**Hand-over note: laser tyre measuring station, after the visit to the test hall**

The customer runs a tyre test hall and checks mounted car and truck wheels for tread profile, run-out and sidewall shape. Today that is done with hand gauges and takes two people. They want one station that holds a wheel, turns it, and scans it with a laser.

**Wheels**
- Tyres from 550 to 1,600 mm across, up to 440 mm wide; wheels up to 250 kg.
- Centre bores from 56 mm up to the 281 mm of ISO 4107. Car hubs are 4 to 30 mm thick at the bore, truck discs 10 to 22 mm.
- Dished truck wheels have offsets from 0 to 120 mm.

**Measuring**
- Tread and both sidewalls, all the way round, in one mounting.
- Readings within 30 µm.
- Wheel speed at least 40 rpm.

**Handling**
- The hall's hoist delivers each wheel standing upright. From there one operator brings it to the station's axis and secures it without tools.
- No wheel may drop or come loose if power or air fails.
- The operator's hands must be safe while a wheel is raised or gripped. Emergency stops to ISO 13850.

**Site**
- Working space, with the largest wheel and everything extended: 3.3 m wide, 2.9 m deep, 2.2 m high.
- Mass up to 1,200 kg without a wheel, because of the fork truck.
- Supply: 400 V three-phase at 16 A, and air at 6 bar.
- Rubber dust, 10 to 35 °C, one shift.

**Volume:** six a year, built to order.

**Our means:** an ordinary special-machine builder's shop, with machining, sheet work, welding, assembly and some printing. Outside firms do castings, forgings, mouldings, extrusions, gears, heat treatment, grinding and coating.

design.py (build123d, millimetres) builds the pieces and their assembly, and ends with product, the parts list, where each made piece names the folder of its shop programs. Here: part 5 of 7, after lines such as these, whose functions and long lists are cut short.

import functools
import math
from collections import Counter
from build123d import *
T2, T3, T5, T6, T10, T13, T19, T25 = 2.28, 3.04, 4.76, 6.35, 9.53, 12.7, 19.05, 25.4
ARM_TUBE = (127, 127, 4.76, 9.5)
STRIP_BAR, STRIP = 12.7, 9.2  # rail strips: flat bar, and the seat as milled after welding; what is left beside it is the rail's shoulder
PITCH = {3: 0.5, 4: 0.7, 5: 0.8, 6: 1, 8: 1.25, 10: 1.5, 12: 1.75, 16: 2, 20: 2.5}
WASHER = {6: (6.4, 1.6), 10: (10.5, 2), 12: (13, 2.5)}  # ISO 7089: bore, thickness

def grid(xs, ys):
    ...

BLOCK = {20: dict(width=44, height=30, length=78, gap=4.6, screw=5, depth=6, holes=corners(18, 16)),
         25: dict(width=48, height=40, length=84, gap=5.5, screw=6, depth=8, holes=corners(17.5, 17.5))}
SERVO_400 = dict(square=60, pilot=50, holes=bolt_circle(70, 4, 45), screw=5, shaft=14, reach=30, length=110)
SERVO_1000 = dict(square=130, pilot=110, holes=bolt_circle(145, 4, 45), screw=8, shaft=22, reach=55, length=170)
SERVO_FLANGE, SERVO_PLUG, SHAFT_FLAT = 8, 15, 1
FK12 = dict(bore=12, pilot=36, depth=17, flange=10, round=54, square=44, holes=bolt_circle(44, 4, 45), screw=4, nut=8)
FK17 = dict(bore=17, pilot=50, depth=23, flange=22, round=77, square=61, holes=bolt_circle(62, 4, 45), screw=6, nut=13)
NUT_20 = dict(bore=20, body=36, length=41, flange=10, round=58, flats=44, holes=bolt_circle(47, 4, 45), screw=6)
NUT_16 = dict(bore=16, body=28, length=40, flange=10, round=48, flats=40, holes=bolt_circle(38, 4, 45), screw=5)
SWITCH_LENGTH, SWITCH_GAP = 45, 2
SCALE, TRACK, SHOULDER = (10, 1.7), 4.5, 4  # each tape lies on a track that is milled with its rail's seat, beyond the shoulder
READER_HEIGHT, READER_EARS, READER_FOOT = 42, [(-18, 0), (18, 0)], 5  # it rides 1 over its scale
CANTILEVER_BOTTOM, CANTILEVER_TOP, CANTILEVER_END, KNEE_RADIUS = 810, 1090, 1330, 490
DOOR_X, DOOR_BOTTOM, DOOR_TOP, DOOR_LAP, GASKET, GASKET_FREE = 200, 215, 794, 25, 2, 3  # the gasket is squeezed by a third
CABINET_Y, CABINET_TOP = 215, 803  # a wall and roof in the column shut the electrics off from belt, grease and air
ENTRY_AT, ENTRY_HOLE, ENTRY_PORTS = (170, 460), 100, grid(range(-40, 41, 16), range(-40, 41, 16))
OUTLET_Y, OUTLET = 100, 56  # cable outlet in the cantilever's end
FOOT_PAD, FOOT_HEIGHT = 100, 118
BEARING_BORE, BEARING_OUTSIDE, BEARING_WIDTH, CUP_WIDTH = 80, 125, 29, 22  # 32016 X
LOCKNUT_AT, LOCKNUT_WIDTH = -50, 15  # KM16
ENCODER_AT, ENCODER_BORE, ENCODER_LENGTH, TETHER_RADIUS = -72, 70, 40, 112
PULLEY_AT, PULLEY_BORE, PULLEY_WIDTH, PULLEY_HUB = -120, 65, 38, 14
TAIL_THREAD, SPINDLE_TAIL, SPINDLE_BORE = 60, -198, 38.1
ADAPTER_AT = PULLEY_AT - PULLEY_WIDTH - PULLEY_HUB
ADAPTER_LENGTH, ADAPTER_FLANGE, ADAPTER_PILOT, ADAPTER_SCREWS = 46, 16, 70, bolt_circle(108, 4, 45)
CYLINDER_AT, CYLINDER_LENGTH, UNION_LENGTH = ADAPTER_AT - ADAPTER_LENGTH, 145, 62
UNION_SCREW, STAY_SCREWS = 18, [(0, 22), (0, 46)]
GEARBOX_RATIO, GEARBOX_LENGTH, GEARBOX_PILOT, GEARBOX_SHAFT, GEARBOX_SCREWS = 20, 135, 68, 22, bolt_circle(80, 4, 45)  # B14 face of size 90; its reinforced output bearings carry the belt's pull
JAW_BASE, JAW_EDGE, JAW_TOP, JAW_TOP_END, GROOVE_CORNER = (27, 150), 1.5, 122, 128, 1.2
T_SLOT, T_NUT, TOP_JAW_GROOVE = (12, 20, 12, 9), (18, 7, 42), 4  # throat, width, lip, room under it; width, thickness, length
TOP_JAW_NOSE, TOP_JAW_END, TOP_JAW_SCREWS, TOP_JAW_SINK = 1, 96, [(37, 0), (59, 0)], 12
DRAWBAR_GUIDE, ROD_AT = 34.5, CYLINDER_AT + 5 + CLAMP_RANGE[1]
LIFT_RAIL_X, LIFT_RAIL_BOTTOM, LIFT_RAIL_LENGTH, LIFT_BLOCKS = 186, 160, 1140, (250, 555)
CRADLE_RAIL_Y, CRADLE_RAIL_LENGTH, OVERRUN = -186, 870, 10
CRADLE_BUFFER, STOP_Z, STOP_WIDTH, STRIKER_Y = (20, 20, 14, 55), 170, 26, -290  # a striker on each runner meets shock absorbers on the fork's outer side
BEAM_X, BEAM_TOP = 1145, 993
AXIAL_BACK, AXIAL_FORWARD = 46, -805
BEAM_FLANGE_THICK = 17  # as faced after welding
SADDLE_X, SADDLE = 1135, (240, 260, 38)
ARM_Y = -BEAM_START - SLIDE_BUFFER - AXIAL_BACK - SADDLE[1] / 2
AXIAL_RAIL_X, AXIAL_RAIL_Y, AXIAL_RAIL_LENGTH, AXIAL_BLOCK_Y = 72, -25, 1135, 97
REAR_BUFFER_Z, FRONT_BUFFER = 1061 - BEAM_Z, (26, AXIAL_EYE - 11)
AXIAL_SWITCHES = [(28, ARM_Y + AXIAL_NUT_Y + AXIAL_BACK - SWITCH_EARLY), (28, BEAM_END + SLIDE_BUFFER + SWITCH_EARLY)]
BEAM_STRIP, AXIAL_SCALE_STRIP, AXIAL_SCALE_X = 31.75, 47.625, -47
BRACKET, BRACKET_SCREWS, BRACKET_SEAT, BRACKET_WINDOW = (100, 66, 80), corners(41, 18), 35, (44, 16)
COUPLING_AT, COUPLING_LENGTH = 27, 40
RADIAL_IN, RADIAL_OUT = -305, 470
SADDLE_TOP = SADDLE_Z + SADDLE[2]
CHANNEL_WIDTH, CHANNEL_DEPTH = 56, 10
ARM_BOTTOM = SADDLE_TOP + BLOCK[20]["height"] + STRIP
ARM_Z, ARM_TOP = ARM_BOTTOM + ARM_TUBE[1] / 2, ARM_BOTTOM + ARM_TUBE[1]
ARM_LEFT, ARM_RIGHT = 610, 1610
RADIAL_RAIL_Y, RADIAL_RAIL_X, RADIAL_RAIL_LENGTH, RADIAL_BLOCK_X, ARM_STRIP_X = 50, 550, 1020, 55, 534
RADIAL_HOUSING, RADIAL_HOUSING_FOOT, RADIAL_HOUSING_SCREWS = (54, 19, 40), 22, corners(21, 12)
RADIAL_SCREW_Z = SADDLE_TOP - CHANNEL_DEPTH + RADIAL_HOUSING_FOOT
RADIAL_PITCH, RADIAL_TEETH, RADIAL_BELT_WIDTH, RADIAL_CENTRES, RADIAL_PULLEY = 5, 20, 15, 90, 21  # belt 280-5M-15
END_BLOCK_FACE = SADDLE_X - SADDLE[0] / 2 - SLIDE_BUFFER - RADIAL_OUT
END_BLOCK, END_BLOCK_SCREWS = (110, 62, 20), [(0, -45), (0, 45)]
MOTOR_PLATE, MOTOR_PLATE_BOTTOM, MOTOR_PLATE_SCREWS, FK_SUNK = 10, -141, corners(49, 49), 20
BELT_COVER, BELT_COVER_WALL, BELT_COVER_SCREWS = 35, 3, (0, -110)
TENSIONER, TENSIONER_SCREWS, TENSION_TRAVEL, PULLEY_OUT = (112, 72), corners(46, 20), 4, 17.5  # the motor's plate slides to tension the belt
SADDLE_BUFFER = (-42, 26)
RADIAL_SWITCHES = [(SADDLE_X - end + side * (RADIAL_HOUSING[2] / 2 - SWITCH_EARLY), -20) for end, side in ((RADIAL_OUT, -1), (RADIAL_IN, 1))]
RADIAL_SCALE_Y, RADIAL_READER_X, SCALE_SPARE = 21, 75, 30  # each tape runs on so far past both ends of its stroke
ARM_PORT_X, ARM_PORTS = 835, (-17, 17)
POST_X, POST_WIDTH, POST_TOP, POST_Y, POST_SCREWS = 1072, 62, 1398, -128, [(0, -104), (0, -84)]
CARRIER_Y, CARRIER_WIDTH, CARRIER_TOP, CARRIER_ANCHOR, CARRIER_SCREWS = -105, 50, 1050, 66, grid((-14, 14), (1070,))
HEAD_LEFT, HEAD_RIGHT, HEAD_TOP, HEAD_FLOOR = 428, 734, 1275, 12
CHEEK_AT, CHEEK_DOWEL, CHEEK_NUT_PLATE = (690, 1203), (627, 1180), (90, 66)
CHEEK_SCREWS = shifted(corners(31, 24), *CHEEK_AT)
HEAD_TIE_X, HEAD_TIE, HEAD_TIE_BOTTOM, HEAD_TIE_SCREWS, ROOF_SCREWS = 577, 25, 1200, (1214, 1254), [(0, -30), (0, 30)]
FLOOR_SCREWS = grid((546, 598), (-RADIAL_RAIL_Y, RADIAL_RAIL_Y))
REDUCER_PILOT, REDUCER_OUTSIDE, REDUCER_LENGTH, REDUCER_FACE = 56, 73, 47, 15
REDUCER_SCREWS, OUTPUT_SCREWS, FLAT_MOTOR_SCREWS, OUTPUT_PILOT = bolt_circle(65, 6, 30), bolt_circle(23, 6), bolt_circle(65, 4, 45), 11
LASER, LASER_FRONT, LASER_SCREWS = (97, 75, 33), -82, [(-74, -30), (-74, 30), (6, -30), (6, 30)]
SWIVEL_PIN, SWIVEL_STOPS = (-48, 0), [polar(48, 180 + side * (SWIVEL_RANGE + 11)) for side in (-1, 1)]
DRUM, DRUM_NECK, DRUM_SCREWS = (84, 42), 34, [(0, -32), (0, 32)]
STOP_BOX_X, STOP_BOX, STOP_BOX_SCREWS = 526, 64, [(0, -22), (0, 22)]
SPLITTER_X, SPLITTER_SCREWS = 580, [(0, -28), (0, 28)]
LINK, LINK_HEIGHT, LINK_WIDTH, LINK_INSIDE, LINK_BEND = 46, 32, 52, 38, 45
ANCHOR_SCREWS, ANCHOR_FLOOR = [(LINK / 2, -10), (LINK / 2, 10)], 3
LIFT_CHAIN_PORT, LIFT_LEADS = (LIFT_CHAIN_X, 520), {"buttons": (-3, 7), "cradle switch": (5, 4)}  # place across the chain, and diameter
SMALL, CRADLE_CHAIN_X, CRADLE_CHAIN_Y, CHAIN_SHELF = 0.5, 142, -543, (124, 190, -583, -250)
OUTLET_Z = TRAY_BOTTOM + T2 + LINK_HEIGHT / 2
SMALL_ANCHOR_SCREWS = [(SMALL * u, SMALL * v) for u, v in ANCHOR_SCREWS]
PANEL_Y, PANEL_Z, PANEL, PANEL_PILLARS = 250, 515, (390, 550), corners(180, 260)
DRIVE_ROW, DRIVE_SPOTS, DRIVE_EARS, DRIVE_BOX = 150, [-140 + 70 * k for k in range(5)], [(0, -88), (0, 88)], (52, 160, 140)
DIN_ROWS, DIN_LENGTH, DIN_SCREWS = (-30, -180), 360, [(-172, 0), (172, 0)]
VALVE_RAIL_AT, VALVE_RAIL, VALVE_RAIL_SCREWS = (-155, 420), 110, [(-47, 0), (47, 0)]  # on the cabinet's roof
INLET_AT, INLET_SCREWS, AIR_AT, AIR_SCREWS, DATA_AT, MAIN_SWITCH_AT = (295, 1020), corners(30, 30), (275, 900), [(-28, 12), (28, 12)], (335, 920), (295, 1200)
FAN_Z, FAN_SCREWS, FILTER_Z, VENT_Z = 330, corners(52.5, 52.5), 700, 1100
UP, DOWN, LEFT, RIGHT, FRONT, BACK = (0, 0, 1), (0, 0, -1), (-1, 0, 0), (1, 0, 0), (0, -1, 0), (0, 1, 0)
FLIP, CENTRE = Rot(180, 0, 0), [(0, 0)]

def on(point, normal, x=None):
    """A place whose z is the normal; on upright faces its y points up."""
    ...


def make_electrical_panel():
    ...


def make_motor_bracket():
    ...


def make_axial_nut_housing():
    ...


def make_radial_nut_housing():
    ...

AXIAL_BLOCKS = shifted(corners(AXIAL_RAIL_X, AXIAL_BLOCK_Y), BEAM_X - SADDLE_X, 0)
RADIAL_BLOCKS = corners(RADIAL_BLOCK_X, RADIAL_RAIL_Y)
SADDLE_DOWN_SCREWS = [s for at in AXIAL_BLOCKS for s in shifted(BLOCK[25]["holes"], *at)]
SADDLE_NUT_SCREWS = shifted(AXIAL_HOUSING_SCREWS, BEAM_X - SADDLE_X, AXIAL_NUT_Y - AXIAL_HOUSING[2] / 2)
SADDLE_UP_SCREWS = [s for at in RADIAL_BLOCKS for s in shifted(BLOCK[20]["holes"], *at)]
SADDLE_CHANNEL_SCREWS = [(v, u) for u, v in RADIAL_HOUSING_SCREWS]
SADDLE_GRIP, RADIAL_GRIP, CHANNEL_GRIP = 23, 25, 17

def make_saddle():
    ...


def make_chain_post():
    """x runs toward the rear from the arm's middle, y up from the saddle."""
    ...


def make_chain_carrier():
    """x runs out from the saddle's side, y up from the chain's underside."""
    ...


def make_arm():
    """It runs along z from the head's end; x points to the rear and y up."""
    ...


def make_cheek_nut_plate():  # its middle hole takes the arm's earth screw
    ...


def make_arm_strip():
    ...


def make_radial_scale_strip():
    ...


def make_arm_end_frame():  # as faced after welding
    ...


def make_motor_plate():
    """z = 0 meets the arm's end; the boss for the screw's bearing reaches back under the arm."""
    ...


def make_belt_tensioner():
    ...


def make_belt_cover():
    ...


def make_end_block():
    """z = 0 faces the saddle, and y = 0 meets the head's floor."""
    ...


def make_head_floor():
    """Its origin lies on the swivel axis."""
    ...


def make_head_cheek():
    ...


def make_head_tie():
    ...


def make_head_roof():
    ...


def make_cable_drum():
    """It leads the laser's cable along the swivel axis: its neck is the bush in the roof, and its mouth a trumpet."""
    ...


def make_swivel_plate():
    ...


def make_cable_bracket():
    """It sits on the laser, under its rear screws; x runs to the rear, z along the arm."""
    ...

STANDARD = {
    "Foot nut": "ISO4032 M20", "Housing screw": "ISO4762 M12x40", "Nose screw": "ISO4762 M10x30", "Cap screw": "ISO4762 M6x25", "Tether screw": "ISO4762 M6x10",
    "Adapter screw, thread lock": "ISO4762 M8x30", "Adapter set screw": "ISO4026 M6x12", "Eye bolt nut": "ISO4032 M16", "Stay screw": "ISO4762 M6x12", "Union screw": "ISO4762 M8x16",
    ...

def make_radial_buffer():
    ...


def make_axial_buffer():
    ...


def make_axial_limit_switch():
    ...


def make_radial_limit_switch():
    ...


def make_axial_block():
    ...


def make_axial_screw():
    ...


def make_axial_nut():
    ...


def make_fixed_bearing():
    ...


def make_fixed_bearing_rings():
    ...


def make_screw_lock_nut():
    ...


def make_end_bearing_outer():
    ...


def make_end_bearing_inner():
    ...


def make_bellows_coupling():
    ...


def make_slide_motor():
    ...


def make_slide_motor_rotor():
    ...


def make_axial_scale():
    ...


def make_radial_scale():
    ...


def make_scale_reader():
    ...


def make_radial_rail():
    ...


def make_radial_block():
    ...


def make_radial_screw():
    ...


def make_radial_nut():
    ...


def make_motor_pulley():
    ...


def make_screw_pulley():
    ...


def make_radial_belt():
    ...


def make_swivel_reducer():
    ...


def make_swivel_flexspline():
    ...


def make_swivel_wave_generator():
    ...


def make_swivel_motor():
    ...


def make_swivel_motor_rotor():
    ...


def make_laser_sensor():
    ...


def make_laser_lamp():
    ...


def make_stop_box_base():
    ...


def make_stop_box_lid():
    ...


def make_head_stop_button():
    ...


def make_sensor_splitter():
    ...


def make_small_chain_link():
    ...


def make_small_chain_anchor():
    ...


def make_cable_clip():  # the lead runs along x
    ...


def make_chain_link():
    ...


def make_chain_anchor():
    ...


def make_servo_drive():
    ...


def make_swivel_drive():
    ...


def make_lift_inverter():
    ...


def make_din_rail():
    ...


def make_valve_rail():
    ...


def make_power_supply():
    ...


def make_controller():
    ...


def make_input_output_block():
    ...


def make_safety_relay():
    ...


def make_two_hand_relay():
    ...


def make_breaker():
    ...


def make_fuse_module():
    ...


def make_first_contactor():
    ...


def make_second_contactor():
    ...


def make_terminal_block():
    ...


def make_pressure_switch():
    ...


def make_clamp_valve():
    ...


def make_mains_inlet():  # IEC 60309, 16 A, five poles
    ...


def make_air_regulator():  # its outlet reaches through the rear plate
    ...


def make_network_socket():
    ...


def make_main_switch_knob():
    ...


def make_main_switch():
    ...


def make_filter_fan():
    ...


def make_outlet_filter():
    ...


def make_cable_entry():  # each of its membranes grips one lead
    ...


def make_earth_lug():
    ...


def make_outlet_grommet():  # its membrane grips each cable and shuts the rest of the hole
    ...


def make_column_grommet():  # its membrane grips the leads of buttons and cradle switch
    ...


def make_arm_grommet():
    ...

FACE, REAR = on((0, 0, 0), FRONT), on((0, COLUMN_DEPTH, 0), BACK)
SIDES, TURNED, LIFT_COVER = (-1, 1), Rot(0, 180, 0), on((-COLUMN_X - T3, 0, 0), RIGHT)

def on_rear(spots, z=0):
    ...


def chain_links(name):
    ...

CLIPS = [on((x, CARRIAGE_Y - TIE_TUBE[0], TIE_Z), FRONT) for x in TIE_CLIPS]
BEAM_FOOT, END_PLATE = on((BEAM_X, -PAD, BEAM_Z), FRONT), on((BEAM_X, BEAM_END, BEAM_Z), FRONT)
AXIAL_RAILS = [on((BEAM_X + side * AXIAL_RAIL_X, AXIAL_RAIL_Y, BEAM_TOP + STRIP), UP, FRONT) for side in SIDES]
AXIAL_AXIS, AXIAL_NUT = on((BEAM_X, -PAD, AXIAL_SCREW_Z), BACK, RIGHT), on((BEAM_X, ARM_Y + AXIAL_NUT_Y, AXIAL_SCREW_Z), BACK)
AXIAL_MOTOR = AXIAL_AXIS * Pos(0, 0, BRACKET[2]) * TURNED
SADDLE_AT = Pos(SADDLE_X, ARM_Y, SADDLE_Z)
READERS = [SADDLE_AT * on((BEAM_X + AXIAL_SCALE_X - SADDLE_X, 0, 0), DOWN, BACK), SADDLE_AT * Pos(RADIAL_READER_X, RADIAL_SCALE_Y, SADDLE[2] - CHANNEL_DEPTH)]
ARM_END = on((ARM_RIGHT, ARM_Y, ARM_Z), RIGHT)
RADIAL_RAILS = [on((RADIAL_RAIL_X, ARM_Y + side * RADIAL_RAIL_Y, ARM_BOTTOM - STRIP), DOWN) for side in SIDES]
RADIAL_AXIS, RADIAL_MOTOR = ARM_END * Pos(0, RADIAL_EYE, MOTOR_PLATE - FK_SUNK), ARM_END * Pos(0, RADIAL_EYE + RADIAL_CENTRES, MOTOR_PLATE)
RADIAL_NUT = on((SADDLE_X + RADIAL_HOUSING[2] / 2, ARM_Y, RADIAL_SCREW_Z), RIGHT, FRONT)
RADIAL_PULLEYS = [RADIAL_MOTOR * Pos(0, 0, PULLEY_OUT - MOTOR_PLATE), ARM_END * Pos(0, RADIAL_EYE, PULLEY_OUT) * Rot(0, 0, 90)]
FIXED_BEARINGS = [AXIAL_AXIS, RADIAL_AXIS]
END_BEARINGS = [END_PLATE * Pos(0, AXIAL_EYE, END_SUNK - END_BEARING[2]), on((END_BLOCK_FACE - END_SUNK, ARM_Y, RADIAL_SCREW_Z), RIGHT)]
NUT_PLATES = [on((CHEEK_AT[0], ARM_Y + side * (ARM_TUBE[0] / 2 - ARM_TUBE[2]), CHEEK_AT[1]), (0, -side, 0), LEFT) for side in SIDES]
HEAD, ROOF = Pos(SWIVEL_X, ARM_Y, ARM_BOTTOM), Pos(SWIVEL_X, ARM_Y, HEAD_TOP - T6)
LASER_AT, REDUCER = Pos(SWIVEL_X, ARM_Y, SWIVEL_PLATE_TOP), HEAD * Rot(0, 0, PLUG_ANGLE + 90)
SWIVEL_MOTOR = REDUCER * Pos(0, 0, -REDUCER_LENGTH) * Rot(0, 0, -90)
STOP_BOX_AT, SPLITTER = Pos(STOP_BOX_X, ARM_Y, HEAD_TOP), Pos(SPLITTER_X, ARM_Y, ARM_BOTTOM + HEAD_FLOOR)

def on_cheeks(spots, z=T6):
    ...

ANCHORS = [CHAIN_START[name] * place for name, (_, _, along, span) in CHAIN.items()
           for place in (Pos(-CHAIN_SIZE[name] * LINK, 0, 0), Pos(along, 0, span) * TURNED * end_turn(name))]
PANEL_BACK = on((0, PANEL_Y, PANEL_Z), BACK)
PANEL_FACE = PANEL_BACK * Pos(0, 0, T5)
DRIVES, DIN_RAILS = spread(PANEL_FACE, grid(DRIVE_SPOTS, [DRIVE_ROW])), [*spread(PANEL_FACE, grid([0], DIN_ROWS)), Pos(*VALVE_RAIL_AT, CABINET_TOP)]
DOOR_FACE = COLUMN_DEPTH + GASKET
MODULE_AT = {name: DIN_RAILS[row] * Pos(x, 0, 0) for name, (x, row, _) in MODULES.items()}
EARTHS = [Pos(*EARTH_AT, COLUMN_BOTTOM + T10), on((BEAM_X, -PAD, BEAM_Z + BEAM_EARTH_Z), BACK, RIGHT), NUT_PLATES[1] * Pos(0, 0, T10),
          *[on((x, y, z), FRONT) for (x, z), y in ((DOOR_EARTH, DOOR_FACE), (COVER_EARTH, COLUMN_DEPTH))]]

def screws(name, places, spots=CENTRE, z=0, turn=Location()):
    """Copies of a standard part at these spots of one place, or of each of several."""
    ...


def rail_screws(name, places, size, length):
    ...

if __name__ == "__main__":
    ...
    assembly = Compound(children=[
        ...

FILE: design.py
        *rail_screws("Axial rail screw", AXIAL_RAILS, 25, AXIAL_RAIL_LENGTH),  # Axial rail screw
        *[SADDLE_AT * on((x, y, -BLOCK[25]["height"]), UP, FRONT) * make_axial_block() for x, y in AXIAL_BLOCKS],  # Axial block
        AXIAL_AXIS * make_axial_screw(),  # Axial screw-1
        AXIAL_NUT * make_axial_nut(),  # Axial nut-1
        AXIAL_NUT * make_axial_nut_housing(),  # Axial nut housing-1
        *screws("Axial nut screw", AXIAL_NUT, NUT_20["holes"], NUT_20["flange"]),  # Axial nut screw
        *[at * make_fixed_bearing() for at in FIXED_BEARINGS],  # Fixed bearing
        *[at * make_fixed_bearing_rings() for at in FIXED_BEARINGS],  # Fixed bearing rings
        *[at * Pos(0, 0, FK12["flange"] + 0.5) * make_screw_lock_nut() for at in FIXED_BEARINGS],  # Screw lock nut
        *screws("Axial bearing screw", AXIAL_AXIS, FK12["holes"], FK12["flange"]),  # Axial bearing screw
        *[at * make_end_bearing_outer() for at in END_BEARINGS],  # End bearing outer
        *[at * make_end_bearing_inner() for at in END_BEARINGS],  # End bearing inner
        AXIAL_AXIS * make_motor_bracket(),  # Motor bracket-1
        *screws("Bracket screw", AXIAL_AXIS, BRACKET_SCREWS, BRACKET_SEAT),  # Bracket screw
        AXIAL_AXIS * Pos(0, 0, COUPLING_AT) * make_bellows_coupling(),  # Bellows coupling-1
        *screws("Coupling set screw, thread lock", [AXIAL_AXIS * on((0, r - SHAFT_FLAT + 10, COUPLING_AT + z), BACK) for r, z in ((5, 6), (7, COUPLING_LENGTH - 6))]),  # Coupling set screw, thread lock
        *[at * make_slide_motor() for at in (AXIAL_MOTOR, RADIAL_MOTOR)],  # Slide motor
        *[at * make_slide_motor_rotor() for at in (AXIAL_MOTOR, RADIAL_MOTOR)],  # Slide motor rotor
        *screws("Axial motor screw", AXIAL_MOTOR, SERVO_400["holes"], -SERVO_FLANGE, FLIP),  # Axial motor screw
        *[at * make_axial_buffer() for at in (BEAM_FOOT * Pos(0, REAR_BUFFER_Z, BEAM_FLANGE_THICK), END_PLATE * Pos(*FRONT_BUFFER, 0) * FLIP)],  # Axial buffer
        *[Pos(BEAM_X + x, y, BEAM_TOP + SWITCH_GAP) * make_axial_limit_switch() for x, y in AXIAL_SWITCHES],  # Axial limit switch
        Pos(BEAM_X + AXIAL_SCALE_X, ARM_Y + (AXIAL_BACK + AXIAL_FORWARD) / 2, BEAM_TOP + TRACK) * make_axial_scale(),  # Axial scale-1
        # Saddle
        SADDLE_AT * make_saddle(),  # Saddle-1
        *screws("Saddle screw", SADDLE_AT, SADDLE_DOWN_SCREWS + SADDLE_NUT_SCREWS, SADDLE_GRIP),  # Saddle screw
        *[SADDLE_AT * on((x, y, SADDLE[2] + BLOCK[20]["height"]), DOWN) * make_radial_block() for x, y in RADIAL_BLOCKS],  # Radial block
        *screws("Radial block screw", SADDLE_AT, SADDLE_UP_SCREWS, SADDLE[2] - RADIAL_GRIP, FLIP),  # Radial block screw
        RADIAL_NUT * make_radial_nut(),  # Radial nut-1
        RADIAL_NUT * make_radial_nut_housing(),  # Radial nut housing-1
        *screws("Radial nut screw", RADIAL_NUT, NUT_16["holes"], NUT_16["flange"]),  # Radial nut screw
        *screws("Nut housing screw", SADDLE_AT, SADDLE_CHANNEL_SCREWS, SADDLE[2] - CHANNEL_DEPTH - CHANNEL_GRIP, FLIP),  # Nut housing screw
        *[at * make_scale_reader() for at in READERS],  # Scale reader
        *screws("Reader screw", READERS, READER_EARS, READER_FOOT),  # Reader screw
        *[SADDLE_AT * on((side * SADDLE[0] / 2, *SADDLE_BUFFER), (side, 0, 0)) * make_radial_buffer() for side in SIDES],  # Radial buffer
        on((POST_X, ARM_Y, SADDLE_TOP), RIGHT) * make_chain_post(),  # Chain post-1
        *screws("Post screw, thread lock", Pos(POST_X, ARM_Y, SADDLE_TOP), POST_SCREWS, T6),  # Post screw, thread lock
        on((SADDLE_X + SADDLE[0] / 2, ARM_Y + CARRIER_Y, CARRIER_TOP), FRONT) * make_chain_carrier(),  # Chain carrier-1
        *screws("Carrier screw, thread lock", on((SADDLE_X + SADDLE[0] / 2, ARM_Y + CARRIER_Y, 0), RIGHT), CARRIER_SCREWS, T3),  # Carrier screw, thread lock
        # Radial arm
        on((ARM_LEFT, ARM_Y, ARM_Z), RIGHT) * make_arm(),  # Arm-1
        ARM_END * Pos(0, 0, -T13) * make_arm_end_frame(),  # Arm end frame-1
        *[at * make_cheek_nut_plate() for at in NUT_PLATES],  # Cheek nut plate
        RADIAL_RAILS[0] * Pos(ARM_STRIP_X - RADIAL_RAIL_X, 0, -STRIP) * make_arm_strip(),  # Arm strip-1
        RADIAL_RAILS[1] * Pos(ARM_STRIP_X - RADIAL_RAIL_X, 0, -STRIP) * make_radial_scale_strip(),  # Radial scale strip-1
        *[at * make_radial_rail() for at in RADIAL_RAILS],  # Radial rail
        *rail_screws("Radial rail screw", RADIAL_RAILS, 20, RADIAL_RAIL_LENGTH),  # Radial rail screw
        ARM_END * make_motor_plate(),  # Motor plate-1
        *screws("Motor plate screw", ARM_END, MOTOR_PLATE_SCREWS, MOTOR_PLATE),  # Motor plate screw
        RADIAL_MOTOR * make_belt_tensioner(),  # Belt tensioner-1
        *screws("Tensioner washer", RADIAL_MOTOR, TENSIONER_SCREWS, T6),  # Tensioner washer
        *screws("Tensioner screw", RADIAL_MOTOR, TENSIONER_SCREWS, T6 + WASHER[6][1]),  # Tensioner screw
        *screws("Radial motor screw", RADIAL_MOTOR, SERVO_400["holes"], -SERVO_FLANGE, FLIP),  # Radial motor screw
        *screws("Radial bearing screw", RADIAL_AXIS, FK12["holes"], FK12["flange"]),  # Radial bearing screw
        RADIAL_AXIS * Rot(0, 0, 90) * make_radial_screw(),  # Radial screw-1
        RADIAL_PULLEYS[0] * make_motor_pulley(),  # Motor pulley-1
        RADIAL_PULLEYS[1] * make_screw_pulley(),  # Screw pulley-1
        *screws("Motor pulley set screw, thread lock", RADIAL_PULLEYS[0] * on((0, 7 - SHAFT_FLAT + 6, RADIAL_PULLEY / 2), BACK)),  # Motor pulley set screw, thread lock
        *screws("Screw pulley set screw, thread lock", RADIAL_PULLEYS[1] * on((0, 5 - SHAFT_FLAT + 6, RADIAL_PULLEY / 2), BACK)),  # Screw pulley set screw, thread lock
        RADIAL_PULLEYS[0] * Pos(0, 0, RADIAL_PULLEY / 2) * make_radial_belt(),  # Radial belt-1
        ARM_END * make_belt_cover(),  # Belt cover-1
        *screws("Belt cover screw", [ARM_END * on((side * (ARM_TUBE[0] / 2 + 0.3 + BELT_COVER_WALL), y, MOTOR_PLATE / 2), (side, 0, 0)) for side in SIDES for y in BELT_COVER_SCREWS]),  # Belt cover screw
        *[Pos(x, ARM_Y + y, RADIAL_SCREW_Z + RADIAL_HOUSING[1] + SWITCH_GAP) * FLIP * make_radial_limit_switch() for x, y in RADIAL_SWITCHES],  # Radial limit switch
        on((SADDLE_X + RADIAL_READER_X - (RADIAL_IN + RADIAL_OUT) / 2, ARM_Y + RADIAL_SCALE_Y, ARM_BOTTOM - TRACK), DOWN) * make_radial_scale(),  # Radial scale-1
        *[Pos(ARM_PORT_X, ARM_Y + y, ARM_TOP) * make_arm_grommet() for y in ARM_PORTS],  # Arm grommet
        # Head
        HEAD * make_head_floor(),  # Head floor-1
        *screws("Floor screw", Pos(0, ARM_Y, ARM_BOTTOM), FLOOR_SCREWS, HEAD_FLOOR),  # Floor screw
        on((END_BLOCK_FACE, ARM_Y, ARM_BOTTOM), RIGHT) * make_end_block(),  # End block-1
        *screws("End block screw", Pos(END_BLOCK_FACE - END_BLOCK[2] / 2, ARM_Y, ARM_BOTTOM), END_BLOCK_SCREWS, HEAD_FLOOR),  # End block screw
        *[on((0, y, 0), FRONT) * make_head_cheek() for y in (ARM_Y - ARM_TUBE[0] / 2, ARM_Y + ARM_TUBE[0] / 2 + T6)],  # Head cheek
        *screws("Cheek screw, thread lock", on_cheeks(CHEEK_SCREWS)),  # Cheek screw, thread lock
        *screws("Cheek dowel", on_cheeks([CHEEK_DOWEL]), turn=FLIP),  # Cheek dowel
        Pos(HEAD_TIE_X, ARM_Y, HEAD_TIE_BOTTOM) * make_head_tie(),  # Head tie-1
        *screws("Head tie screw", on_cheeks(grid([HEAD_TIE_X], HEAD_TIE_SCREWS))),  # Head tie screw
        ROOF * make_head_roof(),  # Head roof-1
        *screws("Roof screw", Pos(HEAD_TIE_X, ARM_Y, HEAD_TOP), ROOF_SCREWS),  # Roof screw
        ROOF * Pos(0, 0, -DRUM[1]) * make_cable_drum(),  # Cable drum-1
        *screws("Drum screw", ROOF, DRUM_SCREWS, T6),  # Drum screw

        STOP_BOX_AT * make_stop_box_base(),  # Stop box base-1
        STOP_BOX_AT * make_stop_box_lid(),  # Stop box lid-1
        STOP_BOX_AT * make_head_stop_button(),  # Head stop button-1
        *screws("Stop box screw", STOP_BOX_AT, STOP_BOX_SCREWS, -T6, FLIP),  # Stop box screw
        SPLITTER * make_sensor_splitter(),  # Sensor splitter-1
        *screws("Splitter screw", SPLITTER, SPLITTER_SCREWS, 16),  # Splitter screw
        REDUCER * make_swivel_reducer(),  # Swivel reducer-1
        HEAD * make_swivel_flexspline(),  # Swivel flexspline-1
        HEAD * make_swivel_wave_generator(),  # Swivel wave generator-1
        *screws("Reducer screw", HEAD, REDUCER_SCREWS, HEAD_FLOOR),  # Reducer screw
        SWIVEL_MOTOR * make_swivel_motor(),  # Swivel motor-1
        SWIVEL_MOTOR * make_swivel_motor_rotor(),  # Swivel motor rotor-1
        *screws("Swivel motor screw", SWIVEL_MOTOR, FLAT_MOTOR_SCREWS, -5, FLIP),  # Swivel motor screw
        HEAD * Pos(0, 0, REDUCER_FACE) * make_swivel_plate(),  # Swivel plate-1
        *screws("Swivel plate screw, thread lock", LASER_AT, OUTPUT_SCREWS, -4.5),  # Swivel plate screw, thread lock
        *screws("Swivel pin", LASER_AT, [SWIVEL_PIN], -16),  # Swivel pin
        *screws("Swivel stop pin", HEAD, SWIVEL_STOPS, 2.5),  # Swivel stop pin
        LASER_AT * make_laser_sensor(),  # Laser sensor-1
        LASER_AT * on((LASER_FRONT + 22, 2 - LASER[1] / 2, LASER[2] / 2 + 4), FRONT) * make_laser_lamp(),  # Laser lamp-1
        *screws("Laser screw", LASER_AT, LASER_SCREWS[:2], LASER[2]),  # Laser screw
        LASER_AT * on((0, 0, LASER[2]), RIGHT) * make_cable_bracket(),  # Cable bracket-1
        *screws("Cable bracket screw", LASER_AT, LASER_SCREWS[2:], LASER[2] + T2),  # Cable bracket screw
        # Energy chains
        *[at * make_chain_anchor() for at in ANCHORS[:6]],  # Chain anchor
        *screws("Anchor screw, thread lock", ANCHORS[:2] + ANCHORS[4:6], ANCHOR_SCREWS, ANCHOR_FLOOR - LINK_HEIGHT / 2),  # Anchor screw, thread lock
        *screws("Anchor bolt", ANCHORS[2:4], ANCHOR_SCREWS, ANCHOR_FLOOR - LINK_HEIGHT / 2),  # Anchor bolt
        *screws("Anchor nut", [at * Pos(0, 0, -sheet) for at, sheet in zip(ANCHORS[2:4], (T2, T3))], ANCHOR_SCREWS, -LINK_HEIGHT / 2, FLIP),  # Anchor nut
        *[at * make_chain_link() for name in ("lift", "axial", "radial") for at in chain_links(name)],  # Chain link
        *[at * make_small_chain_anchor() for at in ANCHORS[6:]],  # Small chain anchor
        *screws("Small anchor screw, thread lock", ANCHORS[6:], SMALL_ANCHOR_SCREWS, SMALL * (ANCHOR_FLOOR - LINK_HEIGHT / 2)),  # Small anchor screw, thread lock
        *[at * make_small_chain_link() for at in chain_links("cradle")],  # Small chain link
        *[at * make_cable_clip() for at in CLIPS],  # Cable clip
        on((CANTILEVER_END, OUTLET_Y, OUTLET_Z), RIGHT) * make_outlet_grommet(),  # Outlet grommet-1
        FACE * Pos(*LIFT_CHAIN_PORT, 0) * make_column_grommet(),  # Column grommet-1
        # Electrics
        PANEL_BACK * make_electrical_panel(),  # Electrical panel-1
        *screws("Panel screw", PANEL_FACE, PANEL_PILLARS),  # Panel screw
        *[at * make_servo_drive() for at in DRIVES[:3]],  # Servo drive
        DRIVES[3] * make_swivel_drive(),  # Swivel drive-1
        DRIVES[4] * make_lift_inverter(),  # Lift inverter-1
        *screws("Drive screw", DRIVES, DRIVE_EARS, 3),  # Drive screw
        *[at * make_din_rail() for at in DIN_RAILS[:2]],  # Din rail
        DIN_RAILS[2] * make_valve_rail(),  # Valve rail-1
        *screws("Din rail screw", DIN_RAILS[:2], DIN_SCREWS, 1),  # Din rail screw
        *screws("Valve rail screw", DIN_RAILS[2], VALVE_RAIL_SCREWS, 1),  # Valve rail screw
        Pos(*ENTRY_AT, CABINET_TOP) * make_cable_entry(),  # Cable entry-1
        MODULE_AT["Power supply"] * make_power_supply(),  # Power supply-1
        MODULE_AT["Controller"] * make_controller(),  # Controller-1
        MODULE_AT["Input output block"] * make_input_output_block(),  # Input output block-1
        MODULE_AT["Safety relay"] * make_safety_relay(),  # Safety relay-1
        MODULE_AT["Two hand relay"] * make_two_hand_relay(),  # Two hand relay-1
        MODULE_AT["Breaker"] * make_breaker(),  # Breaker-1
        MODULE_AT["Fuse module"] * make_fuse_module(),  # Fuse module-1
        MODULE_AT["First contactor"] * make_first_contactor(),  # First contactor-1
        MODULE_AT["Second contactor"] * make_second_contactor(),  # Second contactor-1
        MODULE_AT["Terminal block"] * make_terminal_block(),  # Terminal block-1
        MODULE_AT["Pressure switch"] * make_pressure_switch(),  # Pressure switch-1
        MODULE_AT["Clamp valve"] * make_clamp_valve(),  # Clamp valve-1
        on_rear([INLET_AT])[0] * make_mains_inlet(),  # Mains inlet-1
        on_rear([AIR_AT])[0] * make_air_regulator(),  # Air regulator-1
        *screws("Regulator screw", on_rear([AIR_AT]), AIR_SCREWS, 8),  # Regulator screw
        on_rear([DATA_AT])[0] * make_network_socket(),  # Network socket-1
        on_rear([MAIN_SWITCH_AT])[0] * make_main_switch_knob(),  # Main switch knob-1
        on_rear([MAIN_SWITCH_AT])[0] * make_main_switch(),  # Main switch-1
        *screws("Inlet screw", on_rear([INLET_AT, MAIN_SWITCH_AT]), INLET_SCREWS, 8),  # Inlet screw
        on((0, DOOR_FACE, FAN_Z), FRONT) * make_filter_fan(),  # Filter fan-1
        on((0, DOOR_FACE, FILTER_Z), FRONT) * make_outlet_filter(),  # Outlet filter-1
        *screws("Fan screw", on_rear([(0, FAN_Z), (0, FILTER_Z)], GASKET + T3), FAN_SCREWS),  # Fan screw
        *[at * make_earth_lug() for at in EARTHS],  # Earth lug
        *screws("Earth screw", EARTHS[:3], z=1),  # Earth screw
        *screws("Earth bolt", EARTHS[3:], z=-T3, turn=FLIP),  # Earth bolt
        *screws("Earth nut", EARTHS[3:], z=1),  # Earth nut
    ])

    # ------------------------------------------------------------ names of copies
    COUNT, PLACE = Counter(), {}
    for child in assembly.children:
        COUNT[child.label] += 1
        PLACE[f"{child.label}-{COUNT[child.label]}"] = child.location

    def every(*names):
        """All copies of these pieces; a copy's own name stands for itself."""
        return [copy for name in names for copy in ([name] if name in PLACE else [f"{name}-{k + 1}" for k in range(COUNT[name])])]

    def some(name, *numbers):
        return [f"{name}-{k}" for k in numbers]

    def point(place, *local):
        return [round(v, 3) for v in (place * Pos(*local or (0, 0, 0))).position]

    def way_of(place, *local):
        return [round(v, 4) + 0.0 for v in (place * Pos(*local or UP)).position - place.position]

    # ------------------------------------------------------------ pieces
    STEEL, STRONG, ALUMINIUM, SHEET_ALUMINIUM = "mild steel S235", "structural steel S355", "aluminium 6061-T6", "aluminium 5052-H32"
    BLUE, YELLOW, BLACK, BRIGHT = "#1f5fa3 paint", "#e6b800 paint", "black plastic", "steel"

    def made(material, finish, *names):
        return {name: {"folder": name.lower().replace(" ", "_"), "material": material, "finish": finish} for name in names}

    def bought(what, material, parts, **more):
        """parts: for each piece of the unit its finish and grams, and its threads if it has any."""
        return {name: {"bought": what, "material": material, "finish": finish, "grams": grams, **({"threads": threads} if threads else {}), **more}
                for name, (finish, grams, *threads) in parts.items()}

    def thread(male, d, start, end, pitch=None):
        return {"male": male, "d": d, "pitch": pitch or PITCH[d], "from": list(start), "to": list(end)}

    def tapped(d, spots, top, bottom):
        return [thread(False, d, (x, y, top), (x, y, bottom)) for x, y in spots]

    def stud(d, top, bottom, pitch=None):
        return thread(True, d, (0, 0, top), (0, 0, bottom), pitch)

    def bore(d, top, bottom, pitch=None):
        return thread(False, d, (0, 0, top), (0, 0, bottom), pitch)

    def guide(name, size, length, preload):
        b = BLOCK[size]
        return {**bought(f"profile rail size {size}, HGR{size} x {length}", "steel", {f"{name} rail": (BRIGHT, round(length * {20: 2.21, 25: 3.21}[size]))}),
                **bought(f"block HGH{size}CA for profile rail size {size}, {preload} preload, with wipers", "steel",
                         {f"{name} block": (BRIGHT, {20: 300, 25: 510}[size], *tapped(b["screw"], b["holes"], b["height"], b["height"] - b["depth"]))})}

    def set_screw_hole(d, outside, inside, z):
        return thread(False, d, (0, outside, z), (0, inside, z))

    def push_button(name, what, finish, d, grams):
        return bought(what, "PA6", {name: (finish, grams, stud(d, 0, -14, 1 if d == 16 else 1.5))})

    def rubber_buffer(name, size, d, grams):
        return bought(f"rubber buffer {size} with M{d} stud", "rubber NR", {name: ("black rubber", grams, stud(d, 0, -2 * d))})

    def proximity_switch(name, length):
        return bought(f"inductive limit switch M12 x {length}, 4 mm on all metals, 24 V, thread lock", "brass", {name: ("nickel", 30, stud(12, 0, 5 - length, 1))})

    pieces = {
        **made(STEEL, BLUE, "Front plate", "Rear plate", "Left wall", "Right wall", "Crown wall", "Column floor", "Column top", "Cantilever floor", "Cantilever top",
               "Cantilever end", "Knee rib", "Leg", "Cross tube", "Long foot plate", "Short foot plate", "Long gusset", "Short gusset", "Lift strip", "Stop lug",
               "Drive pillar", "Panel pillar", "Encoder pillar", "Thrust bracket", "Drive plate", "Spindle pad", "Beam pad"),
        **made("steel DC01", BLUE, "Rear door", "Service cover", "Cabinet wall", "Cantilever cover", "Lift cover", "Hood back", "Hood roof", "Roof skirt", "Hood shelf", "Shelf skirt"),
        **made("galvanised steel DX51D", "zinc steel", "Cable duct", "Chain tray", "Chain carrier", "Union stay"),
        **made(STEEL, "zinc steel", "Electrical panel", "Belt tensioner"), **made(STRONG, "zinc steel", "Chain post"),
        **made(STRONG, YELLOW, "Spindle housing", "Housing flange", "Carriage bar", "Fork", "Fork strip", "Cradle runner"),
        **made(STEEL, YELLOW, "Fork gusset", "Carriage tie", "Lift chain bracket", "Cradle rear plate", "Cradle stiffener", "Cradle front plate", "Cradle bar", "Upright",
               "Grip guard", "Beam", "Beam flange", "Beam end frame", "Beam end plate", "Beam strip", "Tray stub", "Arm", "Arm strip", "Arm end frame",
               "Fork lug", "Cradle striker", "Upright nut plate", "Cheek nut plate", "Chain shelf", "Cradle chain bracket", "Cable bar", "Lead conduit", "Axial scale strip", "Radial scale strip"),
        **made("alloy steel 42CrMo4", "blackened steel", "Spindle", "Wedge spider", "Drawbar"),
        **made("case-hardening steel 16MnCr5", "blackened steel", "Jaw", "Top jaw"), **made("phosphor bronze", "bronze", "Wedge shoe"),
        **made("steel C45", "blackened steel", "Bearing cap", "Preload spacer", "Seal sleeve", "Cylinder adapter", "Nose flange", "Chuck body", "Chuck cover"),
        **made(ALUMINIUM, "aluminium", "Saddle", "Motor bracket", "Axial nut housing", "Radial nut housing"),
        **made(ALUMINIUM, YELLOW, "Motor plate", "End block", "Head floor", "Head tie", "Swivel plate"),
        **made(SHEET_ALUMINIUM, YELLOW, "Head cheek", "Head roof", "Cable bracket"),
        **made(SHEET_ALUMINIUM, "aluminium", "Left button plate", "Right button plate"),
        **made("acetal (POM)", BLACK, "Grip", "Cable drum", "Wear strip"),
        **made("PA12", YELLOW, "Belt cover"),
        **{name: {"bought": size} for name, size in STANDARD.items()},
        **bought("hardened dowel pin ISO 8734, 16 x 60", "bearing steel 100Cr6", {"Wedge pin": (BRIGHT, 94)}),
        **bought("hardened T-nut for top jaws, tenon 12, two threads M10", "steel", {"Jaw nut": ("blackened steel", 70, *tapped(10, TOP_JAW_SCREWS, JAW_TOP + TOP_JAW_GROOVE - 1, JAW_TOP - T_SLOT[2] - T_NUT[1]))}),
        **bought("grease nipple DIN 71412 A, M6 x 1, taper thread", "steel", {"Grease nipple": ("zinc steel", 2, stud(6, 0, -5.5))}),
        **bought("hardened dowel pin ISO 8734, 5 x 16", "bearing steel 100Cr6", {"Swivel pin": (BRIGHT, 2.4)}),
        **bought("hardened dowel pin ISO 8734, 5 x 16", "bearing steel 100Cr6", {"Swivel stop pin": (BRIGHT, 2.4)}),
        **bought("set screw M6 x 12 with a brass tip, which spares the thread that it locks", "steel", {"Adapter set screw": ("blackened steel", 2, stud(6, 0, -12))}),
        **bought("levelling foot M20, pad 100", "steel", {"Levelling foot": ("zinc steel", 1300, stud(20, FOOT_HEIGHT, 38))}),
        **bought("ribbed tube plug 127 x 127", "HDPE", {"Leg plug": (BLACK, 90)}),
        **bought("ribbed tube plug 50.8 x 63.5", "HDPE", {"Fork plug": (BLACK, 20)}),
        **bought("ribbed tube plug 50.8 x 50.8", "HDPE", {"Upright plug": (BLACK, 14)}),
        **bought("eye bolt DIN 580 M16, 700 kg", "steel", {"Eye bolt": ("zinc steel", 280, stud(16, 0, -27))}),
        **bought("weld-on lashing ring with strap, 1000 kg", "steel", {"Lashing ring": (BRIGHT, 250)}),
        **bought("tapered roller bearing 32016 X, 80 x 125 x 29", "steel", {"Bearing cup": (BRIGHT, 400), "Bearing cone": (BRIGHT, 870)}),
        **bought("shaft seal 95 x 120 x 12", "rubber NBR", {"Lip seal": ("black rubber", 70)}),
        **bought("self-locking locknut KM16, M80 x 2", "steel", {"Spindle locknut": (BRIGHT, 400, bore(BEARING_BORE, 0, LOCKNUT_WIDTH, 2))}),
        **bought("hollow shaft encoder, bore 70, 20000 counts, 24 V, with spring tether", "aluminium",
                 {"Spindle encoder": ("black paint", 800), "Encoder hub": (BRIGHT, 500, set_screw_hole(4, 46, ENCODER_BORE / 2, ENCODER_LENGTH + 3.7))}),
        **bought("parallel key DIN 6885 A 18 x 11 x 40", "steel", {"Pulley key": (BRIGHT, 56)}),
        **bought("toothed pulley 72-8M-30 on a friction torque limiter, bore 65, set to 330 Nm", "steel", {"Spindle pulley": ("blackened steel", 2800), "Slip hub": (BRIGHT, 3200)}),
        **bought("toothed pulley 24-8M-30, bore 22", "steel", {"Spindle pinion": ("blackened steel", 700, set_screw_hole(6, 27, GEARBOX_SHAFT / 2, PULLEY_WIDTH / 2))}),
        **bought("toothed belt 960-8M-30, 8 mm pitch, carbon cords", "rubber CR", {"Spindle belt": ("black rubber", 160)}),
        **bought("low-backlash planetary gearbox size 90, 20:1, 120 Nm, with reinforced output bearings for 4.2 kN radial at mid-shaft", "steel",
                 {"Spindle gearbox": ("black paint", 3400, *tapped(6, GEARBOX_SCREWS, 0, -13), *tapped(8, SERVO_1000["holes"], -GEARBOX_LENGTH, 16 - GEARBOX_LENGTH)),
                  "Gearbox output": (BRIGHT, 900), "Gearbox input": (BRIGHT, 250, set_screw_hole(6, 20, SERVO_1000["shaft"] / 2, 20 - GEARBOX_LENGTH))}),
        **bought("high-inertia servo motor 1 kW 400 V, 4.8 Nm, to 3000 rpm, rotor 20 kg cm2, with absolute encoder and 13 Nm holding brake", "aluminium",
                 {"Spindle motor": ("black paint", 5200), "Spindle motor rotor": (BRIGHT, 3200)}),
        **bought("rotating air cylinder, bore 160, stroke 60, 6 bar, with check valves, rotary union and 24 V stroke sensor", "aluminium",
                 {"Clamp cylinder": ("aluminium", 5600, *tapped(8, ADAPTER_SCREWS, 0, -17)), "Clamp piston": (BRIGHT, 1800, bore(20, ROD_AT - CYLINDER_AT, ROD_AT - CYLINDER_AT - 34)),
                  "Rotary union": ("aluminium", 600, *tapped(8, [(0, UNION_SCREW)], -UNION_LENGTH, 15 - UNION_LENGTH)), "Stroke sensor": (BLACK, 80)}),
        **bought("car wheel 205/60 R16 on a 6.5J alloy rim", "aluminium", {"Wheel rim": ("#d4d4dc paint", 9000)}, prop=True),
        **bought("car wheel 205/60 R16 on a 6.5J alloy rim", "rubber NR", {"Tyre": ("black rubber", 9500), "Tyre valve": ("black rubber", 10)}, prop=True),
        **guide("Lift", 25, LIFT_RAIL_LENGTH, "light"), **guide("Cradle", 20, CRADLE_RAIL_LENGTH, "light"),
        **guide("Axial", 25, AXIAL_RAIL_LENGTH, "medium"), **guide("Radial", 20, RADIAL_RAIL_LENGTH, "medium"),
        **bought("worm geared servo motor 750 W 400 V, 3000 rpm, 7.5:1, 15 Nm, with 3.2 Nm brake and absolute encoder", "aluminium",
                 {"Lift gearmotor": ("#16305a paint", 6000), "Lift worm wheel": (BRIGHT, 700)}),
        **bought("trapezoidal lead screw Tr24x5, ends machined, with bronze flange nut and safety nut", "steel", {"Lift screw": (BRIGHT, 3600, stud(17, 38, 21, 1))}),
        **bought("trapezoidal lead screw Tr24x5, ends machined, with bronze flange nut and safety nut", "bronze", {"Lift nut": ("brass", 290), "Safety nut": ("brass", 80)}),
        **bought("fixed bearing unit FK17 with two angular contact bearings 7203", "steel", {"Thrust bearing": ("blackened steel", 700), "Thrust bearing rings": (BRIGHT, 150)}),
        **bought("bearing lock nut RN17, M17 x 1, self-locking", "steel", {"Lift lock nut": ("blackened steel", 35, bore(17, 0, FK17["nut"], 1))}),
        **bought("fixed bearing unit FK12 with two angular contact bearings 7001", "steel", {"Fixed bearing": ("blackened steel", 200), "Fixed bearing rings": (BRIGHT, 50)}),
        **bought("bearing lock nut RN12, M12 x 1, self-locking", "steel", {"Screw lock nut": ("blackened steel", 14, bore(12, 0, FK12["nut"], 1))}),
        **{name: {"bought": "BEARING 6001", "finish": "blackened steel"} for name in ("End bearing outer", "End bearing inner")},
        **bought("preloaded ball screw 20 x 5, ends machined, with flange nut", "steel", {"Axial screw": (BRIGHT, 2700, stud(12, 21, 9, 1)), "Axial nut": (BRIGHT, 320)}),
        **bought("preloaded ball screw 16 x 5, ends machined, with flange nut", "steel", {"Radial screw": (BRIGHT, 1600, stud(12, 21, 9, 1)), "Radial nut": (BRIGHT, 190)}),
        **bought("bellows coupling 32 x 40, bores 10 and 14", "aluminium", {"Bellows coupling": ("aluminium", 60, set_screw_hole(4, 16, 5, 6), set_screw_hole(4, 16, 7, COUPLING_LENGTH - 6))}),
        **bought("servo motor 400 W 400 V, 1.27 Nm, 3000 rpm, with absolute encoder", "aluminium", {"Slide motor": ("black paint", 1000), "Slide motor rotor": (BRIGHT, 350)}),
        **bought("toothed pulley 20-5M-15, bore 14", "aluminium", {"Motor pulley": ("aluminium", 32, set_screw_hole(4, 14, 7, RADIAL_PULLEY / 2))}),
        **bought("toothed pulley 20-5M-15, bore 10", "aluminium", {"Screw pulley": ("aluminium", 36, set_screw_hole(4, 14, 5, RADIAL_PULLEY / 2))}),
        **bought("toothed belt 280-5M-15, 5 mm pitch", "rubber CR", {"Radial belt": ("black rubber", 16)}),
        **bought("self-adhesive magnetic scale tape 10 x 911", "steel", {"Axial scale": (BRIGHT, 55)}),
        **bought("self-adhesive magnetic scale tape 10 x 835", "steel", {"Radial scale": (BRIGHT, 50)}),
        **bought("magnetic linear encoder head, 1 um, gap to 2 mm, 24 V", "zinc", {"Scale reader": ("black paint", 45)}),
        **bought("strain wave reducer size 14, 100:1, housed, with sealed crossed roller bearing", "steel",
                 {"Swivel reducer": ("black paint", 380, *tapped(4, REDUCER_SCREWS, 0, -10), *tapped(4, FLAT_MOTOR_SCREWS, -REDUCER_LENGTH, 9 - REDUCER_LENGTH)),
                  "Swivel flexspline": (BRIGHT, 130, *tapped(4, OUTPUT_SCREWS, REDUCER_FACE, REDUCER_FACE - 8)), "Swivel wave generator": (BRIGHT, 50)}),
        **bought("flat servo motor 100 W 24 V, 0.25 Nm, with absolute encoder", "aluminium", {"Swivel motor": ("aluminium", 280), "Swivel motor rotor": (BRIGHT, 170)}),
        **bought("laser triangulation sensor, measures from 45 to 95, within 10 um, class 2, 24 V 3 W", "aluminium", {"Laser sensor": ("black paint", 550)}),
        **bought("laser triangulation sensor, measures from 45 to 95, within 10 um, class 2, 24 V 3 W", "PC", {"Laser lamp": ("red plastic", 1)}),
        **bought("emergency stop button in a box, two channels, 24 V", "PC", {"Stop box base": ("light grey plastic", 60, *tapped(4, STOP_BOX_SCREWS, 0, 10)),
                                                                              "Stop box lid": ("yellow plastic", 50), "Head stop button": ("red plastic", 50)}),
        **bought("sensor splitter box, three M8 ports and a plug for its five-core trunk, 24 V", "PA6", {"Sensor splitter": (BLACK, 50)}),
        **push_button("Emergency stop button", "emergency stop button 22 mm, two channels, 24 V", "red plastic", 22, 60),
        **push_button("Start button", "push button 22 mm, green, 24 V", "green plastic", 22, 30),
        **push_button("Clamp button", "push button 16 mm, black, make and break contacts, 24 V", BLACK, 16, 14),
        **push_button("Up button", "push button 16 mm, green, make and break contacts, 24 V", "green plastic", 16, 14),
        **push_button("Down button", "push button 16 mm, red, make and break contacts, 24 V", "red plastic", 16, 14),
        **push_button("Second hand button", "push button 16 mm, yellow, make and break contacts, 24 V", "yellow plastic", 16, 14),
        **bought("ring nut M16 x 1", "PA6", {"Small ring nut": (BLACK, 1, bore(16, 0, 5, 1))}),
        **bought("ring nut M22 x 1.5", "PA6", {"Large ring nut": (BLACK, 2, bore(22, 0, 7, 1.5))}),
        **rubber_buffer("Low buffer", "25 x 10", 6, 18), **rubber_buffer("High buffer", "30 x 50", 8, 60), **rubber_buffer("Axial buffer", "16 x 15", 4, 6),
        **rubber_buffer("Radial buffer", "16 x 15", 4, 6),
        **bought("hydraulic shock absorber M14 x 1.5, stroke 12, 20 J, with stop collar and 15 N holding magnet, thread lock", "steel",
                 {"Cradle buffer": ("blackened steel", 75, stud(CRADLE_BUFFER[2], 0, -CRADLE_BUFFER[3], 1.5))}),
        **bought("screw-on strain sensor with amplifier, 0 to 250 um/m, 24 V", "steel", {"Lift force sensor": (BRIGHT, 130)}), **proximity_switch("Cradle switch", SWITCH_LENGTH + 25),
        **proximity_switch("Lift limit switch", SWITCH_LENGTH + 25), **proximity_switch("Axial limit switch", SWITCH_LENGTH), **proximity_switch("Radial limit switch", SWITCH_LENGTH),
        **bought("LED signal tower 70 mm, 24 V 6 W, blue, red and green, with pole and wall foot", "PC",
                 {"Tower foot": (BLACK, 130), "Tower pole": ("black paint", 150), "Tower base": (BLACK, 190), "Green light": ("#0a7a6a plastic", 70), "Red light": ("#f0324a plastic", 70),
                  "Blue light": ("#28b4f0 plastic", 70), "Tower ring": (BLACK, 12), "Tower cap": (BLACK, 20)}),
        **bought("energy chain link, pitch 46, 38 x 26 inside", "PA6", {"Chain link": ("#34323c plastic", 28)}),
        **bought("energy chain mounting bracket, pitch 46", "PA6", {"Chain anchor": ("#34323c plastic", 28)}),
        **bought("energy chain link, pitch 23, 19 x 13 inside", "PA6", {"Small chain link": ("#34323c plastic", 3.5)}),
        **bought("energy chain mounting bracket, pitch 23", "PA6", {"Small chain anchor": ("#34323c plastic", 3.5)}),
        **bought("self-adhesive cable clip 19 x 19, for leads to 7 mm", "PA6", {"Cable clip": (BLACK, 1.5)}),
        **bought("snap-in cable entry plate, 36 membranes with strain relief, for a 100 x 100 hole", "rubber EPDM", {"Cable entry": ("grey rubber", 100)}),
        **bought("membrane grommet for an 18 hole, wall 13", "rubber EPDM", {"Top grommet": ("black rubber", 2)}),
        **bought("rubber grommet for an 18 hole, wall 6", "rubber EPDM", {"Fork grommet": ("black rubber", 1.5)}),
        **bought("self-adhesive foam seal 25 x 3", "foam EPDM", {"Door gasket": ("black rubber", 25)}),
        **bought("weld-on lift-off hinge 80 x 15", "steel", {"Hinge pin half": (BLUE, 65), "Hinge socket half": (BLUE, 50)}),
        **bought("split membrane grommet with strain relief, for a 56 hole", "rubber EPDM", {"Outlet grommet": ("black rubber", 18)}),
        **bought("membrane grommet with strain relief, for a 22 hole, wall 13", "rubber EPDM", {"Column grommet": ("black rubber", 3)}),
        **bought("rubber grommet for a 22 hole, wall 3", "rubber EPDM", {"Bar grommet": ("black rubber", 2)}),
        **bought("ribbed end bush for square tube 12.7, for leads to 7 mm", "PA6", {"Conduit bush": (BLACK, 1)}),
        **bought("rubber grommet for a 25 hole", "rubber EPDM", {"Arm grommet": ("black rubber", 2)}),
        **bought("EtherCAT servo drive with its boards, 400 V 3 A, 9 A peak, braking resistor, brake output, safe torque off", "PC", {"Servo drive": ("dark grey plastic", 1300)}),
        **bought("EtherCAT servo drive with its boards, 24 V 6 A, 15 A peak, safe torque off", "PC", {"Swivel drive": ("dark grey plastic", 700)}),
        **bought("EtherCAT servo inverter with its boards, 400 V 0.75 kW, brake output, safe torque off", "PC", {"Lift inverter": ("dark grey plastic", 1200)}),
        **bought("DIN rail 35 x 7.5 x 360", "steel", {"Din rail": ("zinc steel", 120)}),
        **bought("DIN rail 35 x 7.5 x 110", "steel", {"Valve rail": ("zinc steel", 37)}),
        **bought("power supply 400 V to 24 V 20 A, with rail clip", "aluminium", {"Power supply": ("aluminium", 1200)}),
        **bought("industrial PC with motion controller, 24 V 30 W, with rail clip", "aluminium", {"Controller": ("dark grey paint", 1100)}),
        **bought("EtherCAT input and output terminals, 24 V, with rail clip", "PC", {"Input output block": ("light grey plastic", 400)}),
        **bought("safety relay, two channels, with instant and 2 s delayed contacts, 24 V, with rail clip", "PC", {"Safety relay": ("yellow plastic", 190)}),
        **bought("two-hand control relay, type IIIC, 24 V, with rail clip", "PC", {"Two hand relay": ("yellow plastic", 190)}),
        **bought("circuit breaker, three poles, 400 V 16 A, with rail clip", "PA6", {"Breaker": ("white plastic", 380)}),
        **bought("electronic fuse, six channels, 24 V, 2 to 6 A, with rail clip", "PC", {"Fuse module": ("light grey plastic", 110)}),
        **bought("contactor 400 V 18 A, coil 24 V, with rail clip", "PA6", {"First contactor": ("grey plastic", 480)}),
        **bought("safety contactor 400 V 18 A, coil 24 V, with rail clip", "PA6", {"Second contactor": ("grey plastic", 480)}),
        **bought("terminal block 400 V 24 A with earth terminals, with rail clip", "PA6", {"Terminal block": ("grey plastic", 200)}),
        **bought("in-line pressure switch, 0 to 10 bar, 24 V, for 8 mm hose, with rail clip", "PA6", {"Pressure switch": (BLACK, 50)}),
        **bought("detented solenoid valve 5/2 with two coils, proportional regulator and silencers, 24 V 5 W, with rail clip", "aluminium", {"Clamp valve": ("aluminium", 450)}),
        **bought("mains inlet IEC 60309, 400 V 16 A, five poles", "PA6", {"Mains inlet": ("red plastic", 150)}),
        **bought("filter regulator G1/4 with gauge and shut-off, set to 6 bar, with a push-in outlet for 8 mm hose", "aluminium", {"Air regulator": ("aluminium", 330)}),
        **bought("Ethernet panel socket M16 x 1.5", "brass", {"Network socket": ("nickel", 40, stud(16, 0, -T13 - 6, 1.5))}),
        **bought("main switch, three poles, 400 V 25 A, with lockable knob", "PA6", {"Main switch": ("yellow plastic", 190), "Main switch knob": ("red plastic", 30)}),
        **bought("filter fan 120 x 38, 24 V 5 W", "PA6", {"Filter fan": (BLACK, 260, *tapped(4, FAN_SCREWS, 0, 12))}),
        **bought("outlet filter 120 x 120 with mat", "PA6", {"Outlet filter": (BLACK, 70, *tapped(4, FAN_SCREWS, 0, 12))}),
        **bought("ring terminal M6", "copper", {"Earth lug": ("tin", 3)}),
    }
    # Threads that the lathe cuts on the spindle and its adapter
    pieces["Spindle"]["threads"] = [stud(BEARING_BORE, LOCKNUT_AT, LOCKNUT_AT - LOCKNUT_WIDTH - 2, 2), stud(TAIL_THREAD, ADAPTER_AT - 2, SPINDLE_TAIL, 2)]
    pieces["Cylinder adapter"]["threads"] = [bore(TAIL_THREAD, 0, ADAPTER_LENGTH - ADAPTER_FLANGE + 4, 2)]

    # ------------------------------------------------------------ bodies and joints
    bodies = {
        "frame": every("Front plate"),
        "spindle": every("Spindle", "Nose flange", "Nose screw", "Bearing cone", "Preload spacer", "Seal sleeve", "Spindle locknut", "Encoder hub", "Encoder set screw, thread lock", "Pulley key", "Slip hub", "Spindle pulley", "Cylinder adapter", "Adapter screw, thread lock",
                         "Adapter set screw", "Clamp cylinder", "Chuck body", "Grease nipple", "Chuck screw", "Chuck cover", "Chuck cover screw, thread lock"),
        "spindle pinion": every("Gearbox output", "Spindle pinion", "Pinion set screw, thread lock"),
        "spindle rotor": every("Spindle motor rotor", "Gearbox input", "Gearbox set screw, thread lock"),
        "drawbar": every("Drawbar", "Clamp piston", "Wedge spider", "Draw screw, thread lock", "Wedge pin"), **{f"shoe {k}": [f"Wedge shoe-{k}"] for k in (1, 2, 3)},
        **{f"jaw {k}": [f"Jaw-{k}", f"Top jaw-{k}", f"Jaw nut-{k}", *some("Top jaw screw", 2 * k - 1, 2 * k)] for k in (1, 2, 3)},
        "wheel": every("Wheel rim", "Tyre", "Tyre valve"),
        "carriage": every("Carriage bar", "Lift block", "Carriage screw", "Fork", "Fork plug", "Fork gusset", "Fork lug", "Carriage tie", "Lift chain bracket", "Lift nut", "Safety nut", "Lift nut screw", "Cradle rail",
                          "Cradle rail screw", "Cradle buffer", "Chain anchor-2", *some("Anchor screw, thread lock", 3, 4), "Fork strip", "Fork grommet", "Chain shelf", "Cradle switch",
                          "Small chain anchor-1", *some("Small anchor screw, thread lock", 1, 2), "Cable clip"),
        "lift screw": every("Lift screw", "Lift worm wheel", "Thrust bearing rings", "Lift lock nut"),
        "cradle": every("Cradle rear plate", "Cradle block", "Cradle stiffener", "Stiffener screw", "Cradle front plate", "Cradle bar", "Cradle runner", "Cradle striker", "Runner screw", "Wear strip",
                        "Wear strip screw", "Upright", "Upright nut plate", "Upright plug", "Upright screw", "Grip guard", "Grip", "Grip screw", "Left button plate", "Right button plate",
                        "Button plate screw", "Clamp button", "Up button", "Down button", "Second hand button", "Small ring nut", "Cradle chain bracket", "Small chain anchor-2",
                        *some("Small anchor screw, thread lock", 3, 4), "Cable bar", "Bar grommet", "Lead conduit", "Conduit bush"),
        "saddle": every("Saddle", "Axial block", "Saddle screw", "Axial nut", "Axial nut housing", "Axial nut screw", "Radial block", "Radial block screw", "Radial nut", "Radial nut housing",
                        "Radial nut screw", "Nut housing screw", "Scale reader", "Reader screw", "Radial buffer", "Chain post", "Post screw, thread lock", "Chain carrier", "Carrier screw, thread lock",
                        *some("Chain anchor", 4, 5), *some("Anchor screw, thread lock", 5, 6), *some("Anchor bolt", 3, 4), *some("Anchor nut", 3, 4)),
        "axial screw": every("Axial screw", "Fixed bearing rings-1", "Screw lock nut-1", "End bearing inner-1", "Bellows coupling", "Coupling set screw, thread lock", "Slide motor rotor-1"),
